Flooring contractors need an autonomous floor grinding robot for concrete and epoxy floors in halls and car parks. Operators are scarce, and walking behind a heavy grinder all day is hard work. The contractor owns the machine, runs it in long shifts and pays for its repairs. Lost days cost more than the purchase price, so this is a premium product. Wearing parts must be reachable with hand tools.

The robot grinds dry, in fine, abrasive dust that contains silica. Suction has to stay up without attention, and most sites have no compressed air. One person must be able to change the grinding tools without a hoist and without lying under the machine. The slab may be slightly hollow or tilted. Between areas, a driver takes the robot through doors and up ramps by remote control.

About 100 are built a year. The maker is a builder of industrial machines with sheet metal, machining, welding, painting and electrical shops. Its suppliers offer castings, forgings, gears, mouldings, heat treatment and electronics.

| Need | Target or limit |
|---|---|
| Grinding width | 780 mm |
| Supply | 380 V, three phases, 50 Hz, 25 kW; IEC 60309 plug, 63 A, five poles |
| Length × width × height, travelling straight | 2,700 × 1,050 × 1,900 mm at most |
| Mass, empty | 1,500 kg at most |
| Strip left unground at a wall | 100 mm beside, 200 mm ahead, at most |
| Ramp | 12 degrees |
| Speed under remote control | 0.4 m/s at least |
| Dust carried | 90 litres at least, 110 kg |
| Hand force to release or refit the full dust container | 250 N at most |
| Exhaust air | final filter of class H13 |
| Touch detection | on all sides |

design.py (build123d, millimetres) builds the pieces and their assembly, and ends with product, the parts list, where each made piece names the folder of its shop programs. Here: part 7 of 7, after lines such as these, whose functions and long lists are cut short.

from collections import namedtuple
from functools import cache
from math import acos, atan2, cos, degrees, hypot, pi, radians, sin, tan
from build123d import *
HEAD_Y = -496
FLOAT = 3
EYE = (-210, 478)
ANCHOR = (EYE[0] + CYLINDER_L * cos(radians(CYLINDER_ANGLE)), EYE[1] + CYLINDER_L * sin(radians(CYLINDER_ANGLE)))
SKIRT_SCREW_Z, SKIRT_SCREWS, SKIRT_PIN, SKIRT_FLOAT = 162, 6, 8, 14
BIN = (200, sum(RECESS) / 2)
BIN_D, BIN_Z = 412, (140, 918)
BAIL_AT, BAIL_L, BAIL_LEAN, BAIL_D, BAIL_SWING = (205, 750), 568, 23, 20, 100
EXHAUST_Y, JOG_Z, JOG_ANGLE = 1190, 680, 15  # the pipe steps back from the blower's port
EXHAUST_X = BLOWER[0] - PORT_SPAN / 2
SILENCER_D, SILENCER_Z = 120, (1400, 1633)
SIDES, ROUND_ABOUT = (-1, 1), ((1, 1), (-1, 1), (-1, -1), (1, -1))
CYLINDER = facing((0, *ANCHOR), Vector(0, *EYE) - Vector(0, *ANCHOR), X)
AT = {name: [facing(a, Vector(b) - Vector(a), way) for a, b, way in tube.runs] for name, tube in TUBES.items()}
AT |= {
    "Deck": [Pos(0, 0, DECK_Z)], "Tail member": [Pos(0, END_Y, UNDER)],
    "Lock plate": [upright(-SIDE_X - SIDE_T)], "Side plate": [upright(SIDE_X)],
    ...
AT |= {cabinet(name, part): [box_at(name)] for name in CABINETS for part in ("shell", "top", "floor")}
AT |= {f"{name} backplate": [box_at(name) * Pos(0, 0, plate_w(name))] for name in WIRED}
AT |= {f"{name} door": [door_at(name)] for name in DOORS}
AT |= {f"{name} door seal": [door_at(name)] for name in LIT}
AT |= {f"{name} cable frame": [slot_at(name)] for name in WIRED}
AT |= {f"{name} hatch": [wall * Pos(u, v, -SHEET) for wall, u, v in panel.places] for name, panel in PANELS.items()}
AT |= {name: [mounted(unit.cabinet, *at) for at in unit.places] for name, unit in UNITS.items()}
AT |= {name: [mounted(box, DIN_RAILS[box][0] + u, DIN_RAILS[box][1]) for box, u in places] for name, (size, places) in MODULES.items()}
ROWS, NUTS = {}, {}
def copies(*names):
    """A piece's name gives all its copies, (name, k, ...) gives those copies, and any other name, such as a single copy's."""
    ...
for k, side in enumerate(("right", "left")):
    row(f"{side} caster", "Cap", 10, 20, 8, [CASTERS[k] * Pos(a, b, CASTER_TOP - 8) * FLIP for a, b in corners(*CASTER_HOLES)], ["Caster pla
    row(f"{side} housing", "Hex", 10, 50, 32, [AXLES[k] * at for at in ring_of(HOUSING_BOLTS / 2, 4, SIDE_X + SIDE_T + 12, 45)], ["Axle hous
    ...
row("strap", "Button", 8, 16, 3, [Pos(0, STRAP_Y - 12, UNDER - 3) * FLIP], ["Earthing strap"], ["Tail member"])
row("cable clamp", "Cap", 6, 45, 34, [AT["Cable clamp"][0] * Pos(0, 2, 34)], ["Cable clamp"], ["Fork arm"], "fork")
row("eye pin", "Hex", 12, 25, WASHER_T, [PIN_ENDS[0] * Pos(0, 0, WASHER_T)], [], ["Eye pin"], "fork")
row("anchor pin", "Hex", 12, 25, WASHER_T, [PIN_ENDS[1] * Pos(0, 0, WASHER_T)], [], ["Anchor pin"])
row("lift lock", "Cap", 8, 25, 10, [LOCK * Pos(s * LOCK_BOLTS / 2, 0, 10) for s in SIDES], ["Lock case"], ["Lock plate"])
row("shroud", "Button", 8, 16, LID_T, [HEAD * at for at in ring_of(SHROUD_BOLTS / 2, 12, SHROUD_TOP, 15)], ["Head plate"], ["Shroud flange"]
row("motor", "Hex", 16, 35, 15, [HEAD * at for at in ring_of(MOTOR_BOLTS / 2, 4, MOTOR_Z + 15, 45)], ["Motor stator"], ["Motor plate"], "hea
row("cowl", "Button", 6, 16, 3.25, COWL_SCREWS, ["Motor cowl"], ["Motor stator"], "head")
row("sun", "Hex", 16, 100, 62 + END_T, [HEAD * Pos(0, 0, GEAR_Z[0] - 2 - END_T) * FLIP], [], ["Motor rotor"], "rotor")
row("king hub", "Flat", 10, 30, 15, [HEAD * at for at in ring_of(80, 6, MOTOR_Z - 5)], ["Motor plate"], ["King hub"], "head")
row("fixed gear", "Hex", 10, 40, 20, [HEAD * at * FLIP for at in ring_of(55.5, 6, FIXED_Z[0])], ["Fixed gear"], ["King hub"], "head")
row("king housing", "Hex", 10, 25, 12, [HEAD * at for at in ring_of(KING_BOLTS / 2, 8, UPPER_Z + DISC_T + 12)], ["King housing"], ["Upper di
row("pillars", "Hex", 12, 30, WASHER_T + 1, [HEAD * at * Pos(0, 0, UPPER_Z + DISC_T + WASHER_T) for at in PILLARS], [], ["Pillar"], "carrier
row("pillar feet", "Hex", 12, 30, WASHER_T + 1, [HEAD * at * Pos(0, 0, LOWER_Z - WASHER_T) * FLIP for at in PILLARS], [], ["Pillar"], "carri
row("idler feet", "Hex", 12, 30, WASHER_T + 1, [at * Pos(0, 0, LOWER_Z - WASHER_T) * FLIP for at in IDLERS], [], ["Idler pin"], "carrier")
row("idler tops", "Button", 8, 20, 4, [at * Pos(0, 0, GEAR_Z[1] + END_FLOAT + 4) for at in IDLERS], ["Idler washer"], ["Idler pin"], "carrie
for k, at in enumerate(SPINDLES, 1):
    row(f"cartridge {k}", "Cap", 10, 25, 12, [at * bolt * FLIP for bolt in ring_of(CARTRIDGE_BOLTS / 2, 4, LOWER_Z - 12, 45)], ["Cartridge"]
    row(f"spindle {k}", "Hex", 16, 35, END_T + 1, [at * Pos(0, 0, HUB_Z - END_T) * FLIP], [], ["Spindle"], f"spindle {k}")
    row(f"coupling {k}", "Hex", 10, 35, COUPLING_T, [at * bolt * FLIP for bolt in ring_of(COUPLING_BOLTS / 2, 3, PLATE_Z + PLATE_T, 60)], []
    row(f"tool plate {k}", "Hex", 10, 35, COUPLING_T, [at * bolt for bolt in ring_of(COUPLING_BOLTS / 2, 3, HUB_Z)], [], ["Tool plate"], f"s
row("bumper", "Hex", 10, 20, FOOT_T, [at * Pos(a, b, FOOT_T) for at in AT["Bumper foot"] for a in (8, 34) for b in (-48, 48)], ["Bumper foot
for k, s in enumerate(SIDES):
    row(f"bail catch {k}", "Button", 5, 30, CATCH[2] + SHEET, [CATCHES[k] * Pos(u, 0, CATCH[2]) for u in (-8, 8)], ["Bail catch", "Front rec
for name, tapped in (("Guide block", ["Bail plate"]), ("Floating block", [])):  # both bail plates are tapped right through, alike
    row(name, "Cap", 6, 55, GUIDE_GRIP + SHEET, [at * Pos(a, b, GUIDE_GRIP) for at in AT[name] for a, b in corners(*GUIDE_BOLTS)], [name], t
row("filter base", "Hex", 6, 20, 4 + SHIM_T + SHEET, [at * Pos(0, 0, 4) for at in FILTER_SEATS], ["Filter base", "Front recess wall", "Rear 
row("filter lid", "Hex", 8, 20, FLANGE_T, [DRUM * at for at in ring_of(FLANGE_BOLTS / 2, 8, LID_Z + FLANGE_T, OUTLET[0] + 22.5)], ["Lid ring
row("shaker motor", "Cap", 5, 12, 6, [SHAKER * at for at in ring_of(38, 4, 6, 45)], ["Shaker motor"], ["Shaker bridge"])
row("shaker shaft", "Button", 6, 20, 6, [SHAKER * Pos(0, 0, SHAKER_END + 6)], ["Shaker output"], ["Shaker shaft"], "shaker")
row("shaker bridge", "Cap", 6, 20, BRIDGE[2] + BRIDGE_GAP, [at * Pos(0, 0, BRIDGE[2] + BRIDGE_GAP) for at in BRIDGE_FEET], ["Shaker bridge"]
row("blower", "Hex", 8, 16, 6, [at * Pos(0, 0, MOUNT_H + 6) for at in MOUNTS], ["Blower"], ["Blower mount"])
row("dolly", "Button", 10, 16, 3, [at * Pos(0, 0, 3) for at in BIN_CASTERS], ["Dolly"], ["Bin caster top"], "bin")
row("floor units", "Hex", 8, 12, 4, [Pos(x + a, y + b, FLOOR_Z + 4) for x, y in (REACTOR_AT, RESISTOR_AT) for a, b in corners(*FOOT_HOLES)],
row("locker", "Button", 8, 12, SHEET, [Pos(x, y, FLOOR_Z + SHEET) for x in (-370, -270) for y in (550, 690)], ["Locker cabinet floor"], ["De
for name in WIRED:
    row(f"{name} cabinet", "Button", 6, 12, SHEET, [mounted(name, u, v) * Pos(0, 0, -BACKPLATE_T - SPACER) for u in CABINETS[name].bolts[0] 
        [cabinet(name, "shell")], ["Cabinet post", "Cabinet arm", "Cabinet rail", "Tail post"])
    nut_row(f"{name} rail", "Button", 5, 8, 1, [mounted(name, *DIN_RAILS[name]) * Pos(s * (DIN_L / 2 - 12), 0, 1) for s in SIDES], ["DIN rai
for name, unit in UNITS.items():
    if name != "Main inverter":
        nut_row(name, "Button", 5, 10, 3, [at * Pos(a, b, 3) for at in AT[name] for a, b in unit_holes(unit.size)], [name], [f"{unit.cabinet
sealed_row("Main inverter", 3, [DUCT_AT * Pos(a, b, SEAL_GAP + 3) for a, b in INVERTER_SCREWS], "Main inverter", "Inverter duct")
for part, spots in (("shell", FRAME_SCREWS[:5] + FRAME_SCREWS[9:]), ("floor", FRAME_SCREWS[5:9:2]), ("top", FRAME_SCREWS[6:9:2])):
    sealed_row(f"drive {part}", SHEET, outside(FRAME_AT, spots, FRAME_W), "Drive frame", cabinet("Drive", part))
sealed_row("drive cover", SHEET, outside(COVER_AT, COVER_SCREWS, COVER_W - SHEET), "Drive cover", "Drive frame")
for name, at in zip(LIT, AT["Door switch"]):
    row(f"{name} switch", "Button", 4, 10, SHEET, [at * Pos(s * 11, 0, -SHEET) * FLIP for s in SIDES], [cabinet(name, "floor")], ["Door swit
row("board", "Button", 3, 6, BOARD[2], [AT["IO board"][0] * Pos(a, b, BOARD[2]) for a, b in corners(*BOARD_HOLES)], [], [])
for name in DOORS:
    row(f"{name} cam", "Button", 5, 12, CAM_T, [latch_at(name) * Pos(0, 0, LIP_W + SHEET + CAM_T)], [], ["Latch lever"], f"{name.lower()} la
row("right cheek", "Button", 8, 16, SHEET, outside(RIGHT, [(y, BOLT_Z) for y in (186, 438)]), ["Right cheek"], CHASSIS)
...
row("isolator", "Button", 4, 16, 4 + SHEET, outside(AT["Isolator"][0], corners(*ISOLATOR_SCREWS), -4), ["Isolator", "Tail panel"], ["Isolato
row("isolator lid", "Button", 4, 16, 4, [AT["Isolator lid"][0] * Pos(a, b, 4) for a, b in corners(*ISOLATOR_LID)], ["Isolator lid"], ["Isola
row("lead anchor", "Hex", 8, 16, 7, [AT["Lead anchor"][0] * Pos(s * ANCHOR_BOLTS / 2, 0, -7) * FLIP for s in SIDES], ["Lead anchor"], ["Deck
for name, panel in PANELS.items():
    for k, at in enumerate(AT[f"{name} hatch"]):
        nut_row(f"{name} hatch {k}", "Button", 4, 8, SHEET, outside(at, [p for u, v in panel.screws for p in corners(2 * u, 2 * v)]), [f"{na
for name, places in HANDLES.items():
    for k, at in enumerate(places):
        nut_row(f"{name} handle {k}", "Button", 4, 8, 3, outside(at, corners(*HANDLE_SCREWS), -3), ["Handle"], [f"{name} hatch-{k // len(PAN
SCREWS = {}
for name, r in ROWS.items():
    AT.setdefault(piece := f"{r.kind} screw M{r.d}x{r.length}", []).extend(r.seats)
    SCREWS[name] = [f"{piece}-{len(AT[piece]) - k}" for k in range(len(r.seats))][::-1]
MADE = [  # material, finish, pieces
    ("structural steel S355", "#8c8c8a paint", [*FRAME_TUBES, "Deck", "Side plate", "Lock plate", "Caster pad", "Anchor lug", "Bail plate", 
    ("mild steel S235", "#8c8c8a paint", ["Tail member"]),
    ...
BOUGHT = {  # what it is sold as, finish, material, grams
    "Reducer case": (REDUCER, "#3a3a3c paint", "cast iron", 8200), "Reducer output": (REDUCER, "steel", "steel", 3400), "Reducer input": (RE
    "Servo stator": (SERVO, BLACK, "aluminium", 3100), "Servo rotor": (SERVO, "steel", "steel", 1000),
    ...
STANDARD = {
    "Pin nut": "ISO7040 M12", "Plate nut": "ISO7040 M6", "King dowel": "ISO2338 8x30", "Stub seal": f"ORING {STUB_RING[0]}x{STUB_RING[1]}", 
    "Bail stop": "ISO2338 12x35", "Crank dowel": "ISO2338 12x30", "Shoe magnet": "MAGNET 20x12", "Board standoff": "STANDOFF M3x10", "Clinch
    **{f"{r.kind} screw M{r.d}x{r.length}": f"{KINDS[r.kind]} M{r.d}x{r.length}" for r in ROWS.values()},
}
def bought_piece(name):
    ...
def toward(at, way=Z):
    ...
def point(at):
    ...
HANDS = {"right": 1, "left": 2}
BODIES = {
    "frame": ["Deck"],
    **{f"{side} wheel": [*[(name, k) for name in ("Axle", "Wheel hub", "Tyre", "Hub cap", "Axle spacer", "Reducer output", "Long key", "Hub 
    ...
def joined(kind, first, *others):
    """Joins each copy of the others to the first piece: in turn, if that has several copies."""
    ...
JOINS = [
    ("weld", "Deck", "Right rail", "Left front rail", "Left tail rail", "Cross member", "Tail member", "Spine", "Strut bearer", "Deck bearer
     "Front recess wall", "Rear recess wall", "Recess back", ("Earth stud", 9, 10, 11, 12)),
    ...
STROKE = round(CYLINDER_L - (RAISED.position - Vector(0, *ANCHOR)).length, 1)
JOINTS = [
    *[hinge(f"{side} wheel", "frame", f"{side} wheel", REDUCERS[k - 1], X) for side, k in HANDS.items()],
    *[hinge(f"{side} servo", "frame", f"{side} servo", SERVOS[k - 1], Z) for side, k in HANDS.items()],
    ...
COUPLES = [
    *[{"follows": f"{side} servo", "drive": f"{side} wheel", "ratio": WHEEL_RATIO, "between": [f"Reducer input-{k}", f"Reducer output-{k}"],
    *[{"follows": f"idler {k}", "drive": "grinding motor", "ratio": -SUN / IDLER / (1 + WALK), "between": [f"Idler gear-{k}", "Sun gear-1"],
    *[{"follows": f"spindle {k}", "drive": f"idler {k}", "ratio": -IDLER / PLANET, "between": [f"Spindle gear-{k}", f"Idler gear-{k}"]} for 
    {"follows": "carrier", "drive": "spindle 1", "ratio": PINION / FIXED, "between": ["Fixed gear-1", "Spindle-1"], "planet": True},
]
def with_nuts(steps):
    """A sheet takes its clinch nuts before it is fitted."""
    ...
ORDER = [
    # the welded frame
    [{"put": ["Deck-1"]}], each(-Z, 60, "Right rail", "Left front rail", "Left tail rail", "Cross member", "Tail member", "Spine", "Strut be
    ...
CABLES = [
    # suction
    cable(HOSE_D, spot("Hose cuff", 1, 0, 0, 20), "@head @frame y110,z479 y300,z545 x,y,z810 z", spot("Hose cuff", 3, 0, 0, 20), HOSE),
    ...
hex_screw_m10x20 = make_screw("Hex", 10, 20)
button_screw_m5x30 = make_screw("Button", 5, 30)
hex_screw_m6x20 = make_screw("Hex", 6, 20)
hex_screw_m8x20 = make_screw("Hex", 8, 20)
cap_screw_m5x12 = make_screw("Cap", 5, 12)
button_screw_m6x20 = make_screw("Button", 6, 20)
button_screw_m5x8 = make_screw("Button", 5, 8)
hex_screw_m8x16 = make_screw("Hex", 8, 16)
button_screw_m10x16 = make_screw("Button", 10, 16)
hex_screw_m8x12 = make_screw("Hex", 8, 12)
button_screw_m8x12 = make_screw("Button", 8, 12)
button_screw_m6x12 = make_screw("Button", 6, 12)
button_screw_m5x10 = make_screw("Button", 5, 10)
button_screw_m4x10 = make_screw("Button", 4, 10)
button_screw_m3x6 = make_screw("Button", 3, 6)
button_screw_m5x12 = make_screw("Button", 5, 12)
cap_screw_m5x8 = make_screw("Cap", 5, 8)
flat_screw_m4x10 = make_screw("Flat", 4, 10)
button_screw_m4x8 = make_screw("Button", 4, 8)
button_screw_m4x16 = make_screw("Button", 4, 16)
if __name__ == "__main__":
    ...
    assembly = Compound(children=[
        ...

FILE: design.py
        *[at * hex_screw_m10x20 for at in AT["Hex screw M10x20"]],  # Hex screw M10x20
        *[at * button_screw_m5x30 for at in AT["Button screw M5x30"]],  # Button screw M5x30
        *[at * hex_screw_m6x20 for at in AT["Hex screw M6x20"]],  # Hex screw M6x20
        *[at * hex_screw_m8x20 for at in AT["Hex screw M8x20"]],  # Hex screw M8x20
        *[at * cap_screw_m5x12 for at in AT["Cap screw M5x12"]],  # Cap screw M5x12
        AT["Button screw M6x20"][0] * button_screw_m6x20,  # Button screw M6x20-1
        *[at * button_screw_m5x8 for at in AT["Button screw M5x8"]],  # Button screw M5x8
        *[at * hex_screw_m8x16 for at in AT["Hex screw M8x16"]],  # Hex screw M8x16
        *[at * button_screw_m10x16 for at in AT["Button screw M10x16"]],  # Button screw M10x16
        *[at * hex_screw_m8x12 for at in AT["Hex screw M8x12"]],  # Hex screw M8x12
        *[at * button_screw_m8x12 for at in AT["Button screw M8x12"]],  # Button screw M8x12
        *[at * button_screw_m6x12 for at in AT["Button screw M6x12"]],  # Button screw M6x12
        *[at * button_screw_m5x10 for at in AT["Button screw M5x10"]],  # Button screw M5x10
        *[at * button_screw_m4x10 for at in AT["Button screw M4x10"]],  # Button screw M4x10
        *[at * button_screw_m3x6 for at in AT["Button screw M3x6"]],  # Button screw M3x6
        *[at * button_screw_m5x12 for at in AT["Button screw M5x12"]],  # Button screw M5x12
        *[at * cap_screw_m5x8 for at in AT["Cap screw M5x8"]],  # Cap screw M5x8
        *[at * flat_screw_m4x10 for at in AT["Flat screw M4x10"]],  # Flat screw M4x10
        *[at * button_screw_m4x8 for at in AT["Button screw M4x8"]],  # Button screw M4x8
        *[at * button_screw_m4x16 for at in AT["Button screw M4x16"]],  # Button screw M4x16
    ])

    product = {
        "name": "Autonomous floor grinding robot",
        "yearly": 100,
        "pieces": {
            **{name: {"folder": name.lower().replace(" ", "_"), "material": material, "finish": finish} for material, finish, names in MADE for name in names},
            **{name: bought_piece(name) for name in BOUGHT},
            **{name: {"bought": size} for name, size in STANDARD.items()},
        },
        "bodies": {body: copies(*names, *[screw for name, r in ROWS.items() if r.body == body != "frame" for screw in SCREWS[name]]) for body, names in BODIES.items()},
        "joins": [pair for entry in JOINS for pair in joined(*entry)],
        "joints": JOINTS,
        "couples": COUPLES,
        "loops": [{"between": ["ram", "fork"], "at": [0, *EYE], "axis": [1, 0, 0]}],
        "followers": [{"joint": "cradle", "between": ["Cradle-1", "Crank dowel-1"], "toward": -1}],
        "stops": [
            *[{"joint": "head pitch", "at": s * FLOAT, "between": ["Stop dowel-1", "Fork arm-1"]} for s in SIDES],
            *[{"joint": "head roll", "at": s * FLOAT, "between": ["Stop dowel-3", "Roll bracket-1"]} for s in SIDES],
            {"joint": "bin", "at": 0, "between": ["Bin shell-1", "Cradle-1"]},
            *[{"joint": "skirt", "at": end, "between": ["Skirt-1", "Skirt screw-1"]} for end in (0, SKIRT_FLOAT)],
            {"joint": "bail", "at": 0, "between": ["Bail crank-1", "Bail stop-1"]},
            {"joint": "bail", "at": BAIL_SWING, "between": ["Bail crank-1", "Bail stop-2"]},
        ],
        "drives": [
            *[{"joint": f"{side} wheel", "by": [f"Servo stator-{k}", f"Servo rotor-{k}"], "rated": 270, "peak": 750, "speed": 180, "brake": True} for side, k in HANDS.items()],
            {"joint": "cylinder", "by": ["Cylinder case-1", "Cylinder rod-1"], "rated": 15000, "peak": 18000, "speed": 10, "brake": True},
            {"joint": "grinding motor", "by": ["Motor stator-1", "Motor rotor-1"], "rated": 97, "peak": 147, "speed": 8820},
            {"joint": "shaker", "by": ["Shaker motor-1", "Shaker output-1"], "rated": 3.5, "peak": 7, "speed": 540},
        ],
        "tools": [{"on": "Dolly-1", "at": [*BIN, sum(BIN_Z) / 2], "payload_kg": 110}, {"on": "Lower disc-1", "at": [0, HEAD_Y, 0], "payload_kg": 0}],
        "rolls": {"along": [0, -1, 0], "wheels": [[f"{side} {part}", f"{piece}-{k}"] for part, piece in (("wheel", "Tyre"), ("caster", "Caster wheel")) for side, k in HANDS.items()]},
        "tolerances": {"together": [["King hub", "Fixed gear"]]},
        "cables": CABLES,
        "order": list(with_nuts(step for steps in ORDER for step in steps)),
        "show": [
            {"move": {"cylinder": STROKE}, "seconds": 1.2},
            {"move": {"cylinder": 0}, "seconds": 1.2},
            {"move": {"roll": 600, "grinding motor": 4320, "shaker": 1080}, "seconds": 3.6, "steady": True},
        ],
        "spec": {"size": [930, 2450, 1690], "grams": 1250000, "volts": 380, "watts": 25000, "loads": [
            {"joint": "bail", "newtons": 400},
            {"on": "Dolly-1", "newtons": 1100, "way": [0, 0, -1], "at": [*BIN, BIN_Z[0] + 3]},
            {"on": "Anchor pin-1", "newtons": 15000, "way": toward(CYLINDER), "at": [0, *ANCHOR]},
        ], "flows": [
            {"of": "air", "bar": 0.25, "in": point(AT["Hose cuff"][2]), "out": point(AT["Hose cuff"][1]), "bore": 40},
            {"of": "air", "bar": 0.25, "in": point(AT["Hose cuff"][3]), "out": [EXHAUST_X, EXHAUST_Y, SILENCER_Z[1] - 5], "bore": 40},
        ]},
    }
